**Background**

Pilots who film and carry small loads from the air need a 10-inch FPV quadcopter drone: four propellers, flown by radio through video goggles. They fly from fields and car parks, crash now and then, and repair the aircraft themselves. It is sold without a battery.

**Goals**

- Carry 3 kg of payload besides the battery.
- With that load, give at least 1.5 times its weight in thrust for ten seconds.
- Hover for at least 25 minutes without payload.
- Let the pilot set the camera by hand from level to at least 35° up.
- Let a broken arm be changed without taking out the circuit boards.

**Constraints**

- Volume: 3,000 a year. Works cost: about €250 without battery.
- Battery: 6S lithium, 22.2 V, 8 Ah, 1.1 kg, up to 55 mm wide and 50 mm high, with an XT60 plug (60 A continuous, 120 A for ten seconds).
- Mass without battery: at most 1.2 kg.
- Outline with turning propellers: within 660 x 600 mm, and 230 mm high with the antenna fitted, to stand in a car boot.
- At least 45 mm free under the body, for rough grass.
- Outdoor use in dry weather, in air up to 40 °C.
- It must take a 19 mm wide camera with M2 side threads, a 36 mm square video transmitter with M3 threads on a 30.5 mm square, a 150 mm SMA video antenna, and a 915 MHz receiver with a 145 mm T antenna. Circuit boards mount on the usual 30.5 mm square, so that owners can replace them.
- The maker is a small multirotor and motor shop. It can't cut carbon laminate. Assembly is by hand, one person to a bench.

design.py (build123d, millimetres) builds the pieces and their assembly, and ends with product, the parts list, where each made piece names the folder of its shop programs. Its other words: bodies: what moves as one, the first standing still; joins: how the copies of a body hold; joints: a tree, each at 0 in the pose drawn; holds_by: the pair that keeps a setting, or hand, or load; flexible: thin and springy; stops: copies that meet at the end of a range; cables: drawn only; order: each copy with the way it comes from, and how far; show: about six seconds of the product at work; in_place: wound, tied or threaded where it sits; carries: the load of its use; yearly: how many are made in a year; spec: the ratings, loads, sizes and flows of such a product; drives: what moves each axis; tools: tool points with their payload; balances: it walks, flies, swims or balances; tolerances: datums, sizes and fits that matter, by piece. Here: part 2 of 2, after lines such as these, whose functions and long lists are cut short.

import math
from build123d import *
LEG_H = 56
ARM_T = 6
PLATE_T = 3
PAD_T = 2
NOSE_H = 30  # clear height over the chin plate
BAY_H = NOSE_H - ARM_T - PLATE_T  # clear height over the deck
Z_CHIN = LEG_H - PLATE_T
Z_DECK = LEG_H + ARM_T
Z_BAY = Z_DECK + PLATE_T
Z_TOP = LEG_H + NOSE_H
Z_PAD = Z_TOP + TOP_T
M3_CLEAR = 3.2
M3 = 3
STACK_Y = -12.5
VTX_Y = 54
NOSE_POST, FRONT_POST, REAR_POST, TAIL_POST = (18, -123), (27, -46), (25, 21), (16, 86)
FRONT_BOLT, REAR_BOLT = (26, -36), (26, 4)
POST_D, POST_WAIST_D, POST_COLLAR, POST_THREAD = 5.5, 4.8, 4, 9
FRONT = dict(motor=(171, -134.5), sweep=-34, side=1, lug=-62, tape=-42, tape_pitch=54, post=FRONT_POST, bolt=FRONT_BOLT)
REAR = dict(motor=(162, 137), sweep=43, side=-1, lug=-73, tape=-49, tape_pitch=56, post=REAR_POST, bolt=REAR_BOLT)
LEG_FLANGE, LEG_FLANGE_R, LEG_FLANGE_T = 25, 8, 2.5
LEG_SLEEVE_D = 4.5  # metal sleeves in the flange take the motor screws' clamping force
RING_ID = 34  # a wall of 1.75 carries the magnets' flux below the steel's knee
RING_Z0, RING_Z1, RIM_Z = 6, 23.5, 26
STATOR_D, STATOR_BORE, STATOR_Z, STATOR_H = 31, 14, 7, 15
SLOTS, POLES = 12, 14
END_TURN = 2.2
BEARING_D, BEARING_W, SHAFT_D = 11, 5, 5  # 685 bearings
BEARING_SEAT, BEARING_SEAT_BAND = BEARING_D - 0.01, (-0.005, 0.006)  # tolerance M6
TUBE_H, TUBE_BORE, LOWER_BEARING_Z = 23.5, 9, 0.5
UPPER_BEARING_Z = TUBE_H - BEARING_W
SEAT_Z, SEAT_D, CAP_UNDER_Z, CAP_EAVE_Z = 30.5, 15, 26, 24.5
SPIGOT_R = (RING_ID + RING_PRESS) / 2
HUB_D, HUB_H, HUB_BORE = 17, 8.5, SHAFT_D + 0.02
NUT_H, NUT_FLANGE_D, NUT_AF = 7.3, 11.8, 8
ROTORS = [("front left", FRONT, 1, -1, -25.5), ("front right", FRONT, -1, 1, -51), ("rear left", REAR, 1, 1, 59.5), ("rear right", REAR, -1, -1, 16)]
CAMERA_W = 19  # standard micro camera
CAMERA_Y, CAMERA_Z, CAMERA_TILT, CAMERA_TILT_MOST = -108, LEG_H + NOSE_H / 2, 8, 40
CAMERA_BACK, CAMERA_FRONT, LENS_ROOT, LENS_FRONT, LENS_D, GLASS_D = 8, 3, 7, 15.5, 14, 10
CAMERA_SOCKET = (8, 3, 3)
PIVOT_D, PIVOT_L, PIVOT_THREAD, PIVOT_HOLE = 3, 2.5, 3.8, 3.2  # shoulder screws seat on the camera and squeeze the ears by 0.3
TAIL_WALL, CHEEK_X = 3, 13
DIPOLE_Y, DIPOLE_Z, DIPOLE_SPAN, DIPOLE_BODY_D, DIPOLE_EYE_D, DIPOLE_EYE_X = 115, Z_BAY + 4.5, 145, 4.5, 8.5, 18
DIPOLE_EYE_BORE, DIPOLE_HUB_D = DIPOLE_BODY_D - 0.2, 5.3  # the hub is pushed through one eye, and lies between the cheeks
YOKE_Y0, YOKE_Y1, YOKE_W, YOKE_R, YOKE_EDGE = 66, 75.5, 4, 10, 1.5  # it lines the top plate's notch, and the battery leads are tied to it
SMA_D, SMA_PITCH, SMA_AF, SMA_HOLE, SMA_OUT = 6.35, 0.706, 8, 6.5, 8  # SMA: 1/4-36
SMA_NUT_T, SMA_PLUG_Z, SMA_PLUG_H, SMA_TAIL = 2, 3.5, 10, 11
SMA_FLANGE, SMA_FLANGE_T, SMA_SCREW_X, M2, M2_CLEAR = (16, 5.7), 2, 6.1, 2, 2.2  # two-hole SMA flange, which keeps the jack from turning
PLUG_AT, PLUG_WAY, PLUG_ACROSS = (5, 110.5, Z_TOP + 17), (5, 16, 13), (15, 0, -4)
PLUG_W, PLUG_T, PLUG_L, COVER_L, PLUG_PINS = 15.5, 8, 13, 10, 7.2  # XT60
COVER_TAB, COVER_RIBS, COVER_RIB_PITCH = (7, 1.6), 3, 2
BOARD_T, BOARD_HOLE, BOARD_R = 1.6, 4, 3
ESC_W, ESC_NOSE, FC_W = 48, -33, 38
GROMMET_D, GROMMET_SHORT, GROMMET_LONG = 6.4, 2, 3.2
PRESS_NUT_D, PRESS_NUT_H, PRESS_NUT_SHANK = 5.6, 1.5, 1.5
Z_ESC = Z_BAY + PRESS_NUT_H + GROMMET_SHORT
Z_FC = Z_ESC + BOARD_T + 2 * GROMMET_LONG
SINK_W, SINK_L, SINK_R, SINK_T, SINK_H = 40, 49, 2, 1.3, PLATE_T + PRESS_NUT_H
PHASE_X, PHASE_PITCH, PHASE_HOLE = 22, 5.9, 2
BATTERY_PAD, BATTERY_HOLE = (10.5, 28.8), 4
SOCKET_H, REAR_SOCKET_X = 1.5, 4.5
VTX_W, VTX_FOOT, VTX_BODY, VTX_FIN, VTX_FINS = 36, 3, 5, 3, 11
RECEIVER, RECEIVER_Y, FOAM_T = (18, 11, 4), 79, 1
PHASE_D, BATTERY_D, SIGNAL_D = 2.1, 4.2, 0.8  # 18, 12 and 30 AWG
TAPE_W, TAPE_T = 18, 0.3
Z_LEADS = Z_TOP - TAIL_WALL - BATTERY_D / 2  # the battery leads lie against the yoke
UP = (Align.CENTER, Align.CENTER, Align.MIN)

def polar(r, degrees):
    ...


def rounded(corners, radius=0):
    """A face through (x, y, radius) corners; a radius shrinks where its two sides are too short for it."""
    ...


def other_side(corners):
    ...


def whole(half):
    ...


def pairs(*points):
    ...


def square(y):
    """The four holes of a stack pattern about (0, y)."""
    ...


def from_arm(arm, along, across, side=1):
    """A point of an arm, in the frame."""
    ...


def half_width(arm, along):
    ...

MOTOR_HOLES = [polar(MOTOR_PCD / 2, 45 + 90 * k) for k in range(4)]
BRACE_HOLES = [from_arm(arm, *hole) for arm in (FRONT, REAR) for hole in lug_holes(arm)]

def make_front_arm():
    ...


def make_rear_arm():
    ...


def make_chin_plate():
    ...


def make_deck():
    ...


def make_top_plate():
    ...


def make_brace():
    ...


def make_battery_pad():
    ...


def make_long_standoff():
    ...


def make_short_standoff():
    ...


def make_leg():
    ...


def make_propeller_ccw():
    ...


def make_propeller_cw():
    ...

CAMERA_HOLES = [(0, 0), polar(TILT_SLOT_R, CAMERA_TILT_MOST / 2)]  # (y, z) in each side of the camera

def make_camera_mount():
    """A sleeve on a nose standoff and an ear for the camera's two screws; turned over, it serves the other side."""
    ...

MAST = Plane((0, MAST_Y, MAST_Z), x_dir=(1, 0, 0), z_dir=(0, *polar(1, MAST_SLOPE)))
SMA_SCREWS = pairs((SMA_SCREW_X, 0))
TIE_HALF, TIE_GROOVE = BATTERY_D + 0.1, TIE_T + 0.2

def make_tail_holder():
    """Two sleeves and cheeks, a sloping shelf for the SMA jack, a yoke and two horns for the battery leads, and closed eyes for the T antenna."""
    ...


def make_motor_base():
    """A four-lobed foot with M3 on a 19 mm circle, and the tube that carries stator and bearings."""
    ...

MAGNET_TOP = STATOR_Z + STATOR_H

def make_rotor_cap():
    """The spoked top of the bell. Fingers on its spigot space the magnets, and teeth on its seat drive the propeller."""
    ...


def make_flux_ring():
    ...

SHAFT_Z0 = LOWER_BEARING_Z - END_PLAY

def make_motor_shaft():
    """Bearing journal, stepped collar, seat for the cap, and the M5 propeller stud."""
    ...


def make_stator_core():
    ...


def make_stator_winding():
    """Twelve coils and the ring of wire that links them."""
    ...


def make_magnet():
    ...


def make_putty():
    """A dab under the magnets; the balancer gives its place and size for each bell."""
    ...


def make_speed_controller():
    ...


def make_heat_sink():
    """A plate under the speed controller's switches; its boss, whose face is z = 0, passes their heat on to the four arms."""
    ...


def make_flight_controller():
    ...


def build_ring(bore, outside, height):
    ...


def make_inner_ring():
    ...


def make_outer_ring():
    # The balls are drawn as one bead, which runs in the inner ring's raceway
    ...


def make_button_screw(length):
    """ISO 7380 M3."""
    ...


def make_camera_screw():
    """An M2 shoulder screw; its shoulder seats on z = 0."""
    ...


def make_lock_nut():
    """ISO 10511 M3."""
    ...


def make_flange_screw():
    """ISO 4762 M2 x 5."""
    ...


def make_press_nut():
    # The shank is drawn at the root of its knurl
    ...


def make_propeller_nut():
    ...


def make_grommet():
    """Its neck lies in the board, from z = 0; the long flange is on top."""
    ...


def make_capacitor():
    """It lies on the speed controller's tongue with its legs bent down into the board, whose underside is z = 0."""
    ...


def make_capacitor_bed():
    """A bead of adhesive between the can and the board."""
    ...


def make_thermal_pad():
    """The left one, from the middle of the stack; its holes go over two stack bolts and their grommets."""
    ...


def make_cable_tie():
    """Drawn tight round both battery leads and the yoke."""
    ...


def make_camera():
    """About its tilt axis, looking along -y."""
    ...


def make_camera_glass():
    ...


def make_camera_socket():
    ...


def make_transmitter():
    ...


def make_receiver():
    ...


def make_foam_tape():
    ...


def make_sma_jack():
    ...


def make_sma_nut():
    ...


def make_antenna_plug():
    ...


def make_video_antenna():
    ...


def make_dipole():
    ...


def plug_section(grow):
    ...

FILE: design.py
def make_battery_plug():
    with BuildPart() as part:
        extrude(Plane.XY.offset(COVER_L) * plug_section(0), amount=PLUG_L)
        extrude(Plane.XY.offset(COVER_L + PLUG_L) * plug_section(-0.8), amount=-8, mode=Mode.SUBTRACT)
        with Locations((0, 0, COVER_L)), GridLocations(PLUG_PINS, 1, 2, 1):
            Cylinder(1.75, PLUG_L - 1, align=UP)
    return part.part


def make_plug_cover():
    with BuildPart() as part:
        extrude(plug_section(0.3), amount=COVER_L + COVER_TAB[1])
        # A tab laps over each broad face of the plug; under it lie the finger ribs
        with BuildSketch(Plane.XZ):
            add(rounded(whole([(PLUG_W, 0, 0), (PLUG_W, COVER_L, 0), (COVER_TAB[0] / 2 + 1, COVER_L, 1), (COVER_TAB[0] / 2 - 1, COVER_L + COVER_TAB[1], 1)])))
        extrude(amount=PLUG_T, both=True, mode=Mode.INTERSECT)
        extrude(Plane.XY.offset(COVER_L) * plug_section(0), amount=COVER_TAB[1], mode=Mode.SUBTRACT)
        with Locations(*[(0, 0, COVER_RIB_PITCH * (k + 1)) for k in range(COVER_RIBS)]):
            Box(PLUG_W - 6, PLUG_T + 1.2, COVER_RIB_PITCH / 2)
        with GridLocations(PLUG_PINS, 1, 2, 1):
            Cylinder(BATTERY_D / 2 + 0.2, COVER_L, align=UP, mode=Mode.SUBTRACT)
    return part.part


def make_tape(band):
    """A band of tape round an arm and its three leads; band 0 is nearest the motor."""
    with BuildPart() as part:
        for grow, mode in ((TAPE_T, Mode.ADD), (0.02, Mode.SUBTRACT)):
            for x in (-TAPE_W / 2, TAPE_W / 2):
                w = half_width(FRONT, FRONT["tape"] - band * FRONT["tape_pitch"] + x) + grow
                half = [(w, -grow), (w, ARM_T + grow), (1.5 * PHASE_D, ARM_T + PHASE_D + 0.1 + grow)]
                with BuildSketch(Plane.YZ.offset(x)):
                    Polygon(*half, *other_side(half), align=None)
            loft(ruled=True, mode=mode)
    return part.part


# ================================================================ places
def on_arm(arm, side, z, along=0):
    """A place on an arm's middle line, with x pointing outward."""
    return Location((*from_arm(arm, along, 0, side), z), (0, 0, arm["sweep"] if side > 0 else 180 - arm["sweep"]))


def flipped(side, z, thickness):
    """A flat piece on the left, or turned over on the right."""
    return Location((0, 0, z)) if side > 0 else Location((0, 0, z + thickness), (0, 180, 0))


def above(points, z):
    return [Location((*p, z)) for p in points]


def below(points, z):
    return [Location((*p, z), (180, 0, 0)) for p in points]


STATORS = [on_arm(arm, side, Z_DECK) for _, arm, side, _, _ in ROTORS]
BELLS = [Location((*from_arm(arm, 0, 0, side), Z_DECK), (0, 0, angle)) for _, arm, side, _, angle in ROTORS]
CAMERA = Location((0, CAMERA_Y, CAMERA_Z), (-CAMERA_TILT, 0, 0))
PLUG_AXIS = Vector(PLUG_WAY).normalized()
PLUG = Plane(PLUG_AT, x_dir=Vector(PLUG_ACROSS) - PLUG_AXIS * Vector(PLUG_ACROSS).dot(PLUG_AXIS), z_dir=PLUG_AXIS)

if __name__ == "__main__":
    front_arm, rear_arm, brace, leg = make_front_arm(), make_rear_arm(), make_brace(), make_leg()
    long_standoff, short_standoff, camera_mount = make_long_standoff(), make_short_standoff(), make_camera_mount()
    base, cap, ring, shaft = make_motor_base(), make_rotor_cap(), make_flux_ring(), make_motor_shaft()
    core, winding, magnet = make_stator_core(), make_stator_winding(), make_magnet()
    propeller_cw, propeller_ccw, propeller_nut = make_propeller_cw(), make_propeller_ccw(), make_propeller_nut()
    inner_ring, outer_ring, washer = make_inner_ring(), make_outer_ring(), build_ring(M3_CLEAR, 7, 0.5)
    screw = {length: make_button_screw(length) for length in (6, 8, 12, 14, 20, 32)}
    lock_nut, press_nut, grommet, camera_screw = make_lock_nut(), make_press_nut(), make_grommet(), make_camera_screw()
    leg_sleeve, putty, flange_screw = build_ring(M3_CLEAR, LEG_SLEEVE_D + 0.04, LEG_FLANGE_T), make_putty(), make_flange_screw()
    tape, thermal_pad = [make_tape(band) for band in range(3)], make_thermal_pad()
    assembly = Compound(children=[
        Location((0, 0, Z_CHIN)) * make_chin_plate(),  # Chin plate-1
        *[flipped(side, LEG_H, ARM_T) * on_arm(FRONT, 1, 0) * front_arm for side in (1, -1)],  # Front arm
        *[flipped(side, LEG_H, ARM_T) * on_arm(REAR, 1, 0) * rear_arm for side in (1, -1)],  # Rear arm
        Location((0, 0, Z_DECK)) * make_deck(),  # Deck-1
        Location((0, 0, Z_TOP)) * make_top_plate(),  # Top plate-1
        Location((0, 0, Z_PAD)) * make_battery_pad(),  # Battery pad-1
        *[flipped(side, Z_DECK, PLATE_T) * brace for side in (1, -1)],  # Brace
        *[place * long_standoff for place in above(pairs(NOSE_POST), LEG_H)],  # Long standoff
        *[place * short_standoff for place in above(pairs(FRONT_POST, REAR_POST, TAIL_POST), Z_BAY)],  # Short standoff
        *[place * press_nut for place in above(pairs(FRONT_BOLT, REAR_BOLT) + square(STACK_Y), Z_BAY)],  # Press nut
        *[place * screw[14] for place in below(pairs(FRONT_BOLT, REAR_BOLT), Z_CHIN)],  # Arm bolt
        *[place * screw[32] for place in below(square(STACK_Y), Z_CHIN)],  # Stack bolt
        *[place * screw[20] for place in below(pairs(FRONT_POST, REAR_POST), Z_CHIN)],  # Standoff bolt
        *[place * screw[8] for place in below(pairs(NOSE_POST), Z_CHIN) + below(pairs(TAIL_POST), Z_DECK)],  # Standoff screw
        *[place * screw[8] for place in above(pairs(NOSE_POST, FRONT_POST, REAR_POST, TAIL_POST), Z_PAD)],  # Top screw
        *[place * screw[14] for place in above(pairs(*BRACE_HOLES), Z_BAY)],  # Brace screw
        *[place * lock_nut for place in below(pairs(*BRACE_HOLES), LEG_H)],  # Brace nut
        *[place * Pos(0, 0, -Z_DECK) * leg for place in STATORS],  # Leg
        *[place * hole * leg_sleeve for place in STATORS for hole in below(MOTOR_HOLES, -ARM_T)],  # Leg sleeve
        *[place * hole * screw[12] for place in STATORS for hole in below(MOTOR_HOLES, -ARM_T - LEG_FLANGE_T)],  # Motor screw, thread lock
        *[place * base for place in STATORS],  # Motor base
        *[place * core for place in STATORS],  # Stator core
        *[place * winding for place in STATORS],  # Stator winding
        *[place * Pos(0, 0, z) * outer_ring for place in STATORS for z in (LOWER_BEARING_Z, UPPER_BEARING_Z)],  # Bearing outer ring
        *[place * Pos(0, 0, z) * inner_ring for place in BELLS for z in (LOWER_BEARING_Z, UPPER_BEARING_Z)],  # Bearing inner ring
        *[place * shaft for place in BELLS],  # Motor shaft
        *[place * cap for place in BELLS],  # Rotor cap
        *[place * ring for place in BELLS],  # Flux ring
        *[place * Rot(0, 0, 360 / POLES * k) * magnet for place in BELLS for k in range(0, POLES, 2)],  # North magnet
        *[place * Rot(0, 0, 360 / POLES * k) * magnet for place in BELLS for k in range(1, POLES, 2)],  # South magnet
        *[place * putty for place in BELLS],  # Balancing putty
        *[place * Pos(0, 0, SHAFT_Z0) * Rot(180, 0, 0) * washer for place in BELLS],  # Retainer washer
        *[place * Pos(0, 0, SHAFT_Z0 - 0.5) * Rot(180, 0, 0) * screw[6] for place in BELLS],  # Retainer screw, thread lock
        *[place * Pos(0, 0, SEAT_Z) * propeller_cw for place, rotor in zip(BELLS, ROTORS) if rotor[3] < 0],  # Propeller CW
        *[place * Pos(0, 0, SEAT_Z) * propeller_ccw for place, rotor in zip(BELLS, ROTORS) if rotor[3] > 0],  # Propeller CCW
        *[place * Pos(0, 0, SEAT_Z + HUB_H) * propeller_nut for place in BELLS],  # Propeller nut
        *[on_arm(arm, side, LEG_H, arm["tape"]) * tape[0] for _, arm, side, _, _ in ROTORS],  # Outer tape
        *[on_arm(arm, side, LEG_H, arm["tape"] - arm["tape_pitch"]) * tape[1] for _, arm, side, _, _ in ROTORS],  # Middle tape
        *[on_arm(arm, side, LEG_H, arm["tape"] - 2 * arm["tape_pitch"]) * tape[2] for _, arm, side, _, _ in ROTORS],  # Inner tape
        Location((0, STACK_Y, Z_DECK)) * make_heat_sink(),  # Heat sink-1
        *[Location((0, STACK_Y, Z_DECK + SINK_H), (0, 0, angle)) * thermal_pad for angle in (0, 180)],  # Thermal pad
        Location((0, STACK_Y, Z_ESC)) * make_speed_controller(),  # Speed controller-1
        Location((0, STACK_Y, Z_ESC)) * make_capacitor(),  # Capacitor-1
        Location((0, STACK_Y, Z_ESC)) * make_capacitor_bed(),  # Capacitor bed-1
        Location((0, STACK_Y, Z_FC)) * make_flight_controller(),  # Flight controller-1
        *[place * grommet for place in above(square(STACK_Y), Z_ESC) + below(square(STACK_Y), Z_FC + BOARD_T)],  # Grommet
        *[place * lock_nut for place in above(square(STACK_Y), Z_FC + BOARD_T + GROMMET_SHORT)],  # Stack nut
        Location((0, VTX_Y, Z_BAY)) * make_transmitter(),  # Video transmitter-1
        *[place * screw[8] for place in below(square(VTX_Y), Z_DECK)],  # Transmitter screw
        Location((0, RECEIVER_Y, Z_BAY)) * make_foam_tape(),  # Foam tape-1
        Location((0, RECEIVER_Y, Z_BAY + FOAM_T)) * make_receiver(),  # Receiver-1
        *[Location((side * NOSE_POST[0], NOSE_POST[1], CAMERA_Z), (0, 90 - 90 * side, 0)) * camera_mount for side in (1, -1)],  # Camera mount
        CAMERA * make_camera(),  # Camera-1
        CAMERA * make_camera_glass(),  # Camera lens-1
        CAMERA * make_camera_socket(),  # Camera socket-1
        *[CAMERA * Location((side * CAMERA_W / 2, *hole), (0, 90 * side, 0)) * camera_screw for side in (1, -1) for hole in CAMERA_HOLES],  # Camera screw
        Location((0, 0, 0)) * make_tail_holder(),  # Tail holder-1
        MAST.location * make_sma_jack(),  # SMA jack-1
        MAST.location * Rot(0, 0, 30) * make_sma_nut(),  # SMA nut-1
        *[MAST.location * place * flange_screw for place in above(SMA_SCREWS, 0)],  # Flange screw, thread lock
        MAST.location * make_antenna_plug(),  # Antenna plug-1
        MAST.location * make_video_antenna(),  # Video antenna-1
        Location((0, DIPOLE_Y, DIPOLE_Z)) * make_dipole(),  # Receiver antenna-1
        PLUG.location * make_battery_plug(),  # Battery plug-1
        PLUG.location * make_plug_cover(),  # Plug cover-1
        Location((0, 0, 0)) * make_cable_tie(),  # Cable tie-1
    ])


# ================================================================ product
def copies(name, first, last=None):
    """Name-1 to Name-first, or Name-first to Name-last."""
    return [f"{name}-{k}" for k in (range(1, first + 1) if last is None else range(first, last + 1))]


def of_motor(name, n, each=1):
    return copies(name, each * (n - 1) + 1, each * n)


def magnets(n, poles=("North", "South")):
    return [magnet for pole in poles for magnet in of_motor(f"{pole} magnet", n, POLES // 2)]


def thread(male, d, pitch, start, end):
    return {"male": male, "d": d, "pitch": pitch, "from": list(start), "to": list(end)}


def cable(d, finish, points, bodies=None):
    """A lead through points; one with six numbers also gives its direction there."""
    spots = [Vector(*p[:3]) for p in points]
    ways = [Vector(*p[3:]) if len(p) > 3 else spots[min(k + 1, len(spots) - 1)] - spots[max(k - 1, 0)] for k, p in enumerate(points)]
    return {"d": d, "finish": finish, "through": [[(bodies or {}).get(k, "frame"), [round(v, 2) for v in spot], [round(v, 3) for v in way.normalized()]]
                                                  for k, (spot, way) in enumerate(zip(spots, ways))]}


def phase_lead(arm, side, k):
    """From the winding along the arm, under the tapes, to its hole in the speed controller; k = 0 is the lead on the brace's side."""
    across, lying, top = arm["side"] * (1 - k) * PHASE_D, Z_DECK + PHASE_D / 2 + 0.05, Z_ESC + BOARD_T
    dx, dy = polar(-1, arm["sweep"])
    inward = (side * dx, dy)
    y = STACK_Y - arm["side"] * (k + 0.5) * PHASE_PITCH
    last_tape = arm["tape"] - 2 * arm["tape_pitch"] - TAPE_W / 2
    inward_y = arm["side"]  # along y, from the arm toward the stack
    over_deck = (side * (32.5 - 2.1 * k), (-36.5 if arm is FRONT else 10.5) - inward_y * 1.2 * k, Z_BAY + 5.5 + 0.3 * k, side * (0.15 * k - 0.7), inward_y, 0.55 - 0.15 * k)
    return cable(PHASE_D, "black silicone", [
        (*from_arm(arm, -12.5, across, side), Z_DECK + STATOR_Z - END_TURN - PHASE_D / 2 + 0.2, *inward, 0),
        (*from_arm(arm, -19, across, side), Z_DECK + STATOR_Z - END_TURN - PHASE_D / 2, *inward, -0.1),
        (*from_arm(arm, arm["tape"] + TAPE_W / 2 + 1, across, side), lying, *inward, 0),
        (*from_arm(arm, last_tape + 4, across, side), lying, *inward, 0),
        (*from_arm(arm, last_tape, across, side), lying + 0.05, *inward, 0.15),
        over_deck, (side * PHASE_X, y, top + PHASE_D / 2, -side, inward_y * 1.1, -0.3)])


def battery_lead(side, finish):
    """Up from its hole, past the capacitor, over the transmitter, through the tie under the yoke, and up between the horns."""
    x, y, paired = side * BATTERY_PAD[0], STACK_Y + BATTERY_PAD[1], side * TIE_HALF / 2
    mouth, end = (PLUG.from_local_coords((side * PLUG_PINS / 2, 0, z)) for z in (0, COVER_L))
    return cable(BATTERY_D, finish, [(x, y, Z_ESC + BOARD_T + 1, 0, 0.4, 1), (x, y + 15, Z_LEADS, 0, 1, 0), (paired, YOKE_Y0 - 2, Z_LEADS, 0, 1, 0), (paired, YOKE_Y1 - 1, Z_LEADS, 0, 1, 0),
                                     (paired, YOKE_Y1 + 9, Z_LEADS + 4, 0, 1, 0.95), (paired, 95.5, Z_PAD + 7, 0.15, 1, 0.75), (*mouth, *PLUG_AXIS), (*end, *PLUG_AXIS)])


def harness(colours, points, bodies=None):
    """Signal wires side by side at the 1 mm pitch of a JST SH plug; each point has its direction."""
    def beside(point, offset):
        x, y, z, dx, dy, dz = point
        across = Vector(dy, -dx).normalized() if dx else Vector(1, 0)
        return x + offset * across.X, y + offset * across.Y, z, dx, dy, dz

    return [cable(SIGNAL_D, colour + " silicone", [beside(p, k - (len(colours) - 1) / 2) for p in points], bodies) for k, colour in enumerate(colours)]


def rear_harness(side):
    """From a rear socket of the flight controller, outward round the battery lead."""
    return [(side * REAR_SOCKET_X, FC_REAR, FC_TOP, 0, 1, 0), (side * 9.5, FC_REAR + 4.8, FC_TOP, side, 0.05, 0), (side * 17, FC_REAR + 12, FC_TOP - 1, 0, 1, -0.15)]


PLATE_STOCK = {"material": "phenolic laminate"}
ARM_STOCK = {"material": "aluminium 7075-T6", "finish": "#2c2c2e anodised aluminium"}
CAMERA_UNIT = "FPV camera 19 mm, 1200 TVL, 5 V 0.5 W"
STATOR_UNIT = "wound stator 31 x 15 of brushless motor 3115, 12 slots, 900 KV, 6S, 85 A peak, sensorless"
ANTENNA_UNIT = "video antenna 5.8 GHz RHCP, SMA, 150 mm"
PLUG_UNIT = "battery plug XT60H male, 60 A, 120 A peak"
TAPE_UNIT = {"bought": "PVC adhesive tape 18 mm", "material": "PVC", "finish": "#2a2a2c plastic", "flexible": True, "grams": 0.3}
PROPELLERS = ["Propeller CW-1", "Propeller CCW-1", "Propeller CCW-2", "Propeller CW-2"]
ARMS = ["Front arm-1", "Front arm-2", "Rear arm-1", "Rear arm-2"]
MOTORS = range(1, 5)
FROM_ABOVE, FROM_BELOW = {"from": [0, 0, 1], "travel": 60}, {"from": [0, 0, -1], "travel": 60}
MAST_WAY = list(MAST.z_dir)
ESC_FRONT, FC_FRONT, FC_REAR, FC_TOP = STACK_Y + ESC_NOSE, STACK_Y - FC_W / 2, STACK_Y + FC_W / 2, Z_FC + BOARD_T + SOCKET_H
CAMERA_LEAD = CAMERA * Pos(0, CAMERA_BACK + CAMERA_SOCKET[1], CAMERA_W / 2 - 2)

product = {
    "name": "10-inch FPV quadcopter drone",
    "yearly": 3000,
    "pieces": {
        "Chin plate": {"folder": "chin_plate", **PLATE_STOCK, "finish": "#2b2b2d plastic"},
        "Front arm": {"folder": "front_arm", **ARM_STOCK},
        "Rear arm": {"folder": "rear_arm", **ARM_STOCK},
        "Deck": {"folder": "deck", **PLATE_STOCK, "finish": "#2b2b2d plastic"},
        "Top plate": {"folder": "top_plate", **PLATE_STOCK, "finish": "#5c5b5c plastic"},
        "Brace": {"folder": "brace", **PLATE_STOCK, "finish": "#5c5b5c plastic"},
        "Battery pad": {"folder": "battery_pad", "material": "rubber EPDM", "finish": "#3c3c3c plastic"},
        "Long standoff": {"folder": "long_standoff", "material": "aluminium 6061-T6", "finish": "#77787f anodised aluminium",
                          "threads": [thread(False, M3, 0.5, (0, 0, 0), (0, 0, POST_THREAD)), thread(False, M3, 0.5, (0, 0, NOSE_H), (0, 0, NOSE_H - POST_THREAD))]},
        "Short standoff": {"folder": "short_standoff", "material": "aluminium 6061-T6", "finish": "#77787f anodised aluminium",
                           "threads": [thread(False, M3, 0.5, (0, 0, 0), (0, 0, POST_THREAD)), thread(False, M3, 0.5, (0, 0, BAY_H), (0, 0, BAY_H - POST_THREAD))]},
        "Leg": {"folder": "leg", "material": "PA6", "finish": "black plastic"},
        "Camera mount": {"folder": "camera_mount", "material": "TPU", "finish": "black plastic"},
        "Tail holder": {"folder": "tail_holder", "material": "TPU", "finish": "#2a2a2c plastic"},
        "Propeller CW": {"folder": "propeller_cw", "material": "PA6-GF30", "finish": "#454443 plastic"},
        "Propeller CCW": {"folder": "propeller_ccw", "material": "PA6-GF30", "finish": "#454443 plastic"},
        "Motor base": {"folder": "motor_base", "material": "aluminium 7075-T6", "finish": "#1e1e20 anodised aluminium"},
        "Rotor cap": {"folder": "rotor_cap", "material": "aluminium 7075-T6", "finish": "#e0a020 anodised aluminium"},
        "Flux ring": {"folder": "flux_ring", "material": "mild steel S235", "finish": "black paint"},
        "Motor shaft": {"folder": "motor_shaft", "material": "stainless steel 420", "finish": "stainless steel"},
        "Heat sink": {"folder": "heat_sink", "material": "aluminium 6061-T6", "finish": "#1e1e20 anodised aluminium"},
        "Speed controller": {"folder": "speed_controller", "material": "FR4", "finish": "black plastic"},
        "Flight controller": {"folder": "flight_controller", "material": "FR4", "finish": "black plastic"},
        "Stator core": {"bought": STATOR_UNIT, "material": "electrical steel M270-35A", "finish": "#1f4a30 paint", "grams": 34},
        "Stator winding": {"bought": STATOR_UNIT, "material": "copper", "finish": "copper", "grams": 21},
        **{f"{pole} magnet": {"bought": f"arc magnet N52H 15 x 6 x 1.25, {pole.lower()} pole inward, edges rounded 0.3", "finish": "nickel", "grams": 0.85} for pole in ("North", "South")},
        "Balancing putty": {"bought": "epoxy balancing putty", "material": "resin", "finish": "#3a6fc0 plastic", "grams": 0.02},
        "Bearing outer ring": {"bought": "BEARING 685"},
        "Bearing inner ring": {"bought": "BEARING 685"},
        "Retainer washer": {"bought": "ISO7089 M3"},
        "Retainer screw, thread lock": {"bought": "ISO7380 M3x6"},
        "Propeller nut": {"bought": "flange lock nut M5 with nylon insert, DIN 6926", "material": "steel", "finish": "blackened steel", "grams": 2,
                          "threads": [thread(False, SHAFT_D, 0.8, (0, 0, 0), (0, 0, NUT_H))]},
        "Press nut": {"bought": "broaching nut M3 for laminate, knurled shank 4.7 x 1.5, type KF2", "material": "steel", "finish": "zinc steel", "grams": 0.3,
                      "threads": [thread(False, M3, 0.5, (0, 0, -PRESS_NUT_SHANK), (0, 0, PRESS_NUT_H))]},
        "Leg sleeve": {"bought": "knurled compression limiter M3, 4.5 x 2.5", "material": "aluminium", "finish": "aluminium", "grams": 0.06},
        "Flange screw, thread lock": {"bought": "ISO4762 M2x5"},
        "Cable tie": {"bought": "cable tie 2.5 mm, 80 N", "material": "PA6", "finish": "black plastic", "flexible": True, "grams": 0.2},
        "Capacitor bed": {"bought": "neutral-cure silicone adhesive", "material": "silicone", "finish": "#3c3c3c plastic", "grams": 0.2},
        "Arm bolt": {"bought": "ISO7380 M3x14"},
        "Stack bolt": {"bought": "ISO7380 M3x32"},
        "Standoff bolt": {"bought": "ISO7380 M3x20"},
        "Standoff screw": {"bought": "ISO7380 M3x8"},
        "Top screw": {"bought": "ISO7380 M3x8", "finish": "nickel"},
        "Brace screw": {"bought": "ISO7380 M3x14", "finish": "nickel"},
        "Brace nut": {"bought": "ISO10511 M3"},
        "Motor screw, thread lock": {"bought": "ISO7380 M3x12"},
        "Stack nut": {"bought": "ISO10511 M3"},
        "Transmitter screw": {"bought": "ISO7380 M3x8"},
        "Camera screw": {"bought": "socket shoulder screw M2 x 3.8, shoulder 3 x 2.5", "material": "steel", "finish": "blackened steel", "grams": 0.5,
                         "threads": [thread(True, 2, 0.4, (0, 0, 0), (0, 0, -PIVOT_THREAD))]},
        "Grommet": {"bought": "silicone damping grommet M3 for 4 mm holes", "material": "silicone", "finish": "#e0301e plastic", "grams": 0.2},
        "Capacitor": {"bought": "electrolytic capacitor 1000 uF 35 V low ESR, 12.5 x 20", "finish": "black plastic", "grams": 4},
        "Thermal pad": {"bought": "thermal pad 11 x 49 x 2, putty type, insulating, 6 W/mK", "material": "silicone", "finish": "#3c3c3c plastic", "grams": 2.8},
        "Outer tape": TAPE_UNIT,
        "Middle tape": TAPE_UNIT,
        "Inner tape": TAPE_UNIT,
        "Video transmitter": {"bought": "video transmitter 5.8 GHz 2.5 W with heat sink, 9 V 1 A", "material": "aluminium", "finish": "#1e1e20 anodised aluminium", "grams": 22,
                              "threads": [thread(False, M3, 0.5, (*p, 0), (*p, VTX_FOOT + VTX_BODY - 1)) for p in square(0)]},
        "Foam tape": {"bought": "double-sided foam tape 1 mm", "material": "foam", "finish": "black plastic", "grams": 0.1},
        "Receiver": {"bought": "radio receiver 915 MHz in a sleeve, 5 V 0.1 A", "finish": "black plastic", "grams": 1.5},
        "Camera": {"bought": CAMERA_UNIT, "finish": "black plastic", "grams": 7,
                   "threads": [thread(False, 2, 0.4, (side * CAMERA_W / 2, *hole), (side * (CAMERA_W / 2 - 5), *hole)) for side in (1, -1) for hole in CAMERA_HOLES]},
        "Camera lens": {"bought": CAMERA_UNIT, "material": "glass", "finish": "#14180f plastic", "grams": 0.8},
        "Camera socket": {"bought": CAMERA_UNIT, "finish": "#eee6d8 plastic", "grams": 0.2},
        "SMA jack": {"bought": "SMA jack with two-hole flange, on a coax lead", "material": "brass", "finish": "brass", "grams": 3.5,
                     "threads": [thread(True, SMA_D, SMA_PITCH, (0, 0, -1), (0, 0, SMA_OUT)), *[thread(False, M2, 0.4, (*p, -TAIL_WALL), (*p, -TAIL_WALL - SMA_FLANGE_T)) for p in SMA_SCREWS]]},
        "SMA nut": {"bought": "SMA panel nut 1/4-36", "material": "brass", "finish": "brass", "grams": 0.4, "threads": [thread(False, SMA_D, SMA_PITCH, (0, 0, 0), (0, 0, SMA_NUT_T))]},
        "Antenna plug": {"bought": ANTENNA_UNIT, "material": "brass", "finish": "brass", "grams": 3, "threads": [thread(False, SMA_D, SMA_PITCH, (0, 0, SMA_PLUG_Z), (0, 0, SMA_OUT))]},
        "Video antenna": {"bought": ANTENNA_UNIT, "finish": "#38383a plastic", "grams": 11},
        "Receiver antenna": {"bought": "T antenna 915 MHz on a coax lead", "finish": "black plastic", "grams": 3.5},
        "Battery plug": {"bought": PLUG_UNIT, "finish": "#ffe23c plastic", "grams": 3.5},
        "Plug cover": {"bought": PLUG_UNIT, "finish": "#85858a plastic", "grams": 1},
    },
    "bodies": {
        "frame": [],
        **{f"{ROTORS[n - 1][0]} rotor": [f"Motor shaft-{n}", f"Rotor cap-{n}", f"Flux ring-{n}", *magnets(n), f"Balancing putty-{n}", *of_motor("Bearing inner ring", n, 2),
                                         f"Retainer washer-{n}", f"Retainer screw, thread lock-{n}", PROPELLERS[n - 1], f"Propeller nut-{n}"] for n in MOTORS},
        "camera": ["Camera-1", "Camera lens-1", "Camera socket-1", *copies("Camera screw", 4)],
    },
    "joins": [
        *[[nut, "Deck-1", "press"] for nut in copies("Press nut", 8)],
        *[[f"Stator core-{n}", f"Motor base-{n}", "glue"] for n in MOTORS],
        *[[ring, f"Motor base-{n}", "press"] for n in MOTORS for ring in of_motor("Bearing outer ring", n, 2)],  # with retaining compound, which holds them when the motor is hot
        *[[f"Motor shaft-{n}", f"Rotor cap-{n}", "press"] for n in MOTORS],
        *[[f"Flux ring-{n}", f"Rotor cap-{n}", how] for n in MOTORS for how in ("press", "glue")],  # pressed on with retaining compound
        *[[piece, f"Flux ring-{n}", "glue"] for n in MOTORS for piece in (*magnets(n), f"Balancing putty-{n}")],
        *[[sleeve, f"Leg-{n}", "press"] for n in MOTORS for sleeve in of_motor("Leg sleeve", n, 4)],
        *[[f"{band} tape-{n}", ARMS[n - 1], "glue"] for n in MOTORS for band in ("Outer", "Middle", "Inner")],
        ["Battery pad-1", "Top plate-1", "glue"],
        ["Foam tape-1", "Deck-1", "glue"],
        ["Receiver-1", "Foam tape-1", "glue"],
        ["Capacitor-1", "Speed controller-1", "solder"],
        *[["Capacitor bed-1", piece, "glue"] for piece in ("Capacitor-1", "Speed controller-1")],
        ["Cable tie-1", "Tail holder-1", "tie"],
        ["Receiver antenna-1", "Tail holder-1", "snap"],
        *[[f"Camera mount-{n}", f"Long standoff-{n}", "press"] for n in (1, 2)],
        *[["Tail holder-1", standoff, "press"] for standoff in copies("Short standoff", 5, 6)],
    ],

    "joints": [
        *[{"name": name, "type": "hinge", "on": "frame", "moves": f"{name} rotor", "at": [*from_arm(arm, 0, 0, side), Z_DECK + TUBE_H / 2], "axis": [0, 0, 1]} for name, arm, side, _, _ in ROTORS],
        {"name": "camera tilt", "type": "hinge", "on": "frame", "moves": "camera", "at": [0, CAMERA_Y, CAMERA_Z], "axis": [-1, 0, 0],
         "range": [-CAMERA_TILT, CAMERA_TILT_MOST - CAMERA_TILT], "holds_by": ["Camera mount-1", "Camera-1"]},
    ],
    "stops": [{"joint": "camera tilt", "at": angle, "between": ["Camera screw-2", "Camera mount-1"]} for angle in (-CAMERA_TILT, CAMERA_TILT_MOST - CAMERA_TILT)],
    # Direct drive: 0.0106 N m/A gives 0.5 N m at 47 A and 0.9 N m at 85 A; 14,500 rpm under load on 6S.
    "drives": [{"joint": ROTORS[n - 1][0], "by": [f"Stator core-{n}", f"Flux ring-{n}"], "rated": 0.5, "peak": 0.9, "speed": 14500 * 6, "brake": False} for n in MOTORS],
    "tools": [{"on": "Battery pad-1", "at": [0, 0, Z_PAD + PAD_T], "payload_kg": 3}],
    "carries": [{"on": ["Battery pad-1"], "newtons": 40}],  # battery and payload, which the user straps round the top plate
    "balances": True,
    # Battery rail: 6S pack, 22.2 V (25.2 V full), 12 A in hover, 45 A with the full payload and 120 A in bursts, by the XT60 and two 12 AWG leads to the speed controller.
    #   Each motor: its own bridge of 100 A, 1.2 milliohm switches, and three 18 AWG leads; 24 A in hover with the full payload, 47 A rated, 85 A peak.
    #   Two shunts (0.1 milliohm together, 5 mV/A, full scale 650 A) measure the inlet's current for the flight controller and for all four motor processors.
    #   These share out what the plug bears, 60 A for good and 120 A for ten seconds: any motor can have its peak, but not all four at once.
    #   The speed controller loses about 13 W in the loaded hover. Two thermal pads and the heat sink lead two thirds of it to the arms, under the propellers; the rest goes to the air in the frame: 22 K of rise.
    #   No encoder (back EMF) and no brake (the bridge brakes). No fuse, as on all such aircraft: a surge clamp guards the inlet.
    #   Flight controller: eight-wire harness with battery, ground, current, telemetry (on a serial port of its own) and four throttles.
    # 9 V 2.5 A, from the flight controller: video transmitter, so that its plug and the receiver's can't be swapped; coax on to the SMA jack.
    # 5 V 3 A, from the flight controller: camera (three wires) and receiver (four wires; coax on to the T antenna).
    # 3.3 V 0.5 A, on the flight controller: processor, inertial sensor, barometer, log memory.
    # Stop: the arming switch on the pilot's radio, or a lost link, cuts all four throttles; the plug isolates.
    # The harnesses end in JST SH plugs, which aren't drawn
    "cables": [
        *[phase_lead(arm, side, k) for _, arm, side, _, _ in ROTORS for k in range(3)],
        battery_lead(1, "#f04a3c silicone"),
        battery_lead(-1, "black silicone"),
        *harness(["black", "red", *["white"] * 6], [(0, ESC_FRONT, Z_ESC + BOARD_T + SOCKET_H, 0, -1, 0), (0, ESC_FRONT - 7, Z_ESC + BOARD_T, 0, -1, 0),
                                                    (0, ESC_FRONT - 10.5, Z_ESC + BOARD_T + 3.5, 0, 0, 1), (0, ESC_FRONT - 7, Z_FC + 0.5, 0, 1, 0), (0, FC_FRONT, Z_FC - SOCKET_H, 0, 1, 0)]),
        *harness(["red", "black", "yellow"], [(*CAMERA_LEAD.position, 0, *polar(1, -CAMERA_TILT)), (4, -78, CAMERA_Z, 0, 1, 0), (2, -52, FC_TOP, 0, 1, 0.1), (0, FC_FRONT, FC_TOP, 0, 1, 0)], {0: "camera"}),
        *harness(["red", "black", "black", "yellow", "white"], [*rear_harness(1), (13, VTX_Y - VTX_W / 2, Z_BAY + VTX_FOOT + 2.5, 0, 1, 0)]),
        *harness(["red", "black", "green", "yellow"], [*rear_harness(-1), (-15, 45, Z_TOP - 8, 0.1, 1, 0), (-9, 70, Z_TOP - 8.5, 0.15, 1, 0),
                                                       (-6.5, RECEIVER_Y - 1, Z_BAY + FOAM_T + RECEIVER[2], 0, 0, -1)]),
        cable(1.8, "#9a6a48 plastic", [(4, VTX_Y + VTX_W / 2, Z_BAY + VTX_FOOT + 4, 0, 1, 0), (3, 88, Z_BAY + 7, 0, 1, -0.2), (0, 102, Z_BAY + 3, 0, 1, 0),
                                       (*MAST.from_local_coords((0, 0, -SMA_TAIL)), *MAST_WAY)]),
        cable(1.1, "black plastic", [(-6, RECEIVER_Y + RECEIVER[1] / 2, Z_BAY + FOAM_T + 2, 0, 1, 0), (-6, 100, Z_BAY + 2, 0, 1, 0), (-4, DIPOLE_Y - DIPOLE_HUB_D / 2, DIPOLE_Z, 0, 1, 0)]),
    ],
    "order": [
        *[step for n in MOTORS for step in (
            {"group": f"bell {n}", "steps": [
                {"put": [f"Rotor cap-{n}"]},
                {"put": [f"Motor shaft-{n}"], **FROM_BELOW},
                {"put": [f"Flux ring-{n}"], **FROM_BELOW},
                {"put": magnets(n, ["North"]), **FROM_BELOW},
                {"put": magnets(n, ["South"]), **FROM_BELOW},
                {"put": [f"Balancing putty-{n}"], **FROM_BELOW}]},  # on the balancer, to G6.3: 0.2 g mm
            {"group": f"leg {n}", "steps": [{"put": [f"Leg-{n}"]}, {"put": of_motor("Leg sleeve", n, 4), **FROM_ABOVE}]},
            {"group": f"motor {n}", "steps": [
                {"put": [f"Motor base-{n}"]},
                {"put": [f"Stator core-{n}", f"Stator winding-{n}"], **FROM_ABOVE},
                {"put": [f"Bearing outer ring-{2 * n - 1}", f"Bearing inner ring-{2 * n - 1}"], **FROM_BELOW},
                {"put": [f"Bearing outer ring-{2 * n}", f"Bearing inner ring-{2 * n}"], **FROM_ABOVE},
                {"put": [f"@bell {n}"], **FROM_ABOVE},
                {"put": [f"Retainer washer-{n}"], **FROM_BELOW},
                {"put": [f"Retainer screw, thread lock-{n}"], **FROM_BELOW}]})],
        {"group": "deck", "steps": [{"put": ["Deck-1"]}, {"put": copies("Press nut", 8), **FROM_ABOVE}]},
        {"group": "speed controller", "steps": [{"put": ["Speed controller-1"]}, {"put": copies("Grommet", 4), **FROM_BELOW}, {"put": ["Capacitor-1"], **FROM_ABOVE},
                                               {"put": ["Capacitor bed-1"], "in_place": "poured"}]},
        {"group": "flight controller", "steps": [{"put": ["Flight controller-1"]}, {"put": copies("Grommet", 5, 8), **FROM_ABOVE}]},
        {"group": "camera", "steps": [
            {"put": ["Camera-1", "Camera lens-1", "Camera socket-1"]},
            *[{"put": put, "from": [side, 0, 0], "travel": 30} for n, side in ((1, 1), (2, -1)) for put in ([f"Camera mount-{n}"], copies("Camera screw", 2 * n - 1, 2 * n))]]},
        {"group": "tail", "steps": [
            {"put": ["Tail holder-1"]},
            {"put": ["SMA jack-1"], "from": [-v for v in MAST_WAY], "travel": 40},
            {"put": ["SMA nut-1"], "from": MAST_WAY, "travel": 30},
            {"put": copies("Flange screw, thread lock", 2), "from": MAST_WAY, "travel": 30},
            {"put": ["Receiver antenna-1"], "from": [1, 0, 0], "travel": 100}]},
        # One hand holds the deck over the chin plate while the other starts the stack bolts. Each arm slides in between them on its slot and gets its outer bolt at once;
        # the braces set the arms' angles, and only then are the bolts drawn tight.
        # Screws that go into press nuts, standoffs and the transmitter get a drop of thread-locker, which no join names
        {"put": ["Chin plate-1"]},
        {"put": ["@deck"], **FROM_ABOVE},
        {"put": copies("Stack bolt", 4), **FROM_BELOW},
        *[step for n, (_, arm, side, _, _) in zip(MOTORS, ROTORS) for step in (
            {"put": [ARMS[n - 1]], "from": [*polar(1, arm["sweep"] if side > 0 else 180 - arm["sweep"]), 0], "travel": 70},
            {"put": [f"Arm bolt-{n}"], **FROM_BELOW})],
        {"put": copies("Brace", 2), **FROM_ABOVE},
        {"put": copies("Brace screw", 8), **FROM_ABOVE},
        {"put": copies("Brace nut", 8), **FROM_BELOW},
        # One hand holds each standoff while the other drives its screw.
        *[step for standoff, screw in zip(copies("Short standoff", 4) + copies("Long standoff", 2) + copies("Short standoff", 5, 6), copies("Standoff bolt", 4) + copies("Standoff screw", 4))
          for step in ({"put": [standoff], **FROM_ABOVE}, {"put": [screw], **FROM_BELOW})],
        *[step for n in MOTORS for step in ({"put": [f"@motor {n}"], **FROM_ABOVE}, {"put": [f"@leg {n}"], **FROM_BELOW}, {"put": of_motor("Motor screw, thread lock", n, 4), **FROM_BELOW})],
        {"put": ["Video transmitter-1"], **FROM_ABOVE},
        {"put": copies("Transmitter screw", 4), **FROM_BELOW},
        {"put": ["Foam tape-1"], **FROM_ABOVE},
        {"put": ["Receiver-1"], **FROM_ABOVE},
        {"put": ["Heat sink-1"], **FROM_ABOVE},  # with thermal paste on its boss; the stack nuts hold it down through the pads
        {"put": copies("Thermal pad", 2), **FROM_ABOVE},
        {"put": ["@speed controller"], **FROM_ABOVE},  # the twelve motor leads are soldered in next
        {"put": [f"{band} tape-{n}" for n in MOTORS for band in ("Outer", "Middle", "Inner")], "in_place": "wound"},
        {"put": ["@flight controller"], **FROM_ABOVE},
        {"put": copies("Stack nut", 4), **FROM_ABOVE},
        {"put": ["@camera"], **FROM_ABOVE},
        {"put": ["@tail"], **FROM_ABOVE},  # the battery plug is led up behind its yoke
        {"put": ["Battery plug-1", "Plug cover-1"], "from": list(PLUG_AXIS), "travel": 30},  # it hangs on the speed controller's leads, and is only laid in place here
        {"put": ["Cable tie-1"], "in_place": "tied"},
        {"put": ["Top plate-1"], **FROM_ABOVE},
        {"put": copies("Top screw", 8), **FROM_ABOVE},
        {"put": ["Battery pad-1"], **FROM_ABOVE},
        {"put": ["Antenna plug-1", "Video antenna-1"], "from": MAST_WAY, "travel": 30},
        {"put": PROPELLERS, **FROM_ABOVE},  # each is first tried on a balancing arbor, and its heavy blade scraped
        {"put": copies("Propeller nut", 4), **FROM_ABOVE},
    ],
    "show": [
        {"move": {"camera tilt": 25}, "seconds": 1},
        *[{"move": {name: hand * angle for (name, _, _, hand, _), angle in zip(ROTORS, angles)}, "seconds": 1.2, "steady": True}
          for angles in ((240, 240, 240, 240), (960, 960, 960, 960), (1560, 1560, 1920, 1920), (2520, 2160, 2520, 2880))],
        {"move": {"camera tilt": 0}, "seconds": 0.7},
    ],
    "tolerances": {
        "Motor base": {"features": [{"at": [0, 0, z + BEARING_W / 2], "size": list(BEARING_SEAT_BAND)} for z in (LOWER_BEARING_Z, UPPER_BEARING_Z)]},
        "Rotor cap": {"features": [{"at": [SPIGOT_R, 0, (MAGNET_TOP + RING_Z1) / 2], "size": "h7"}]},
        "Flux ring": {"features": [{"at": [RING_ID / 2, 0, MAGNET_TOP], "size": "H7"}]},
    },
    "spec": {"grams": 968, "volts": 22.2, "use": "outdoor"},
}
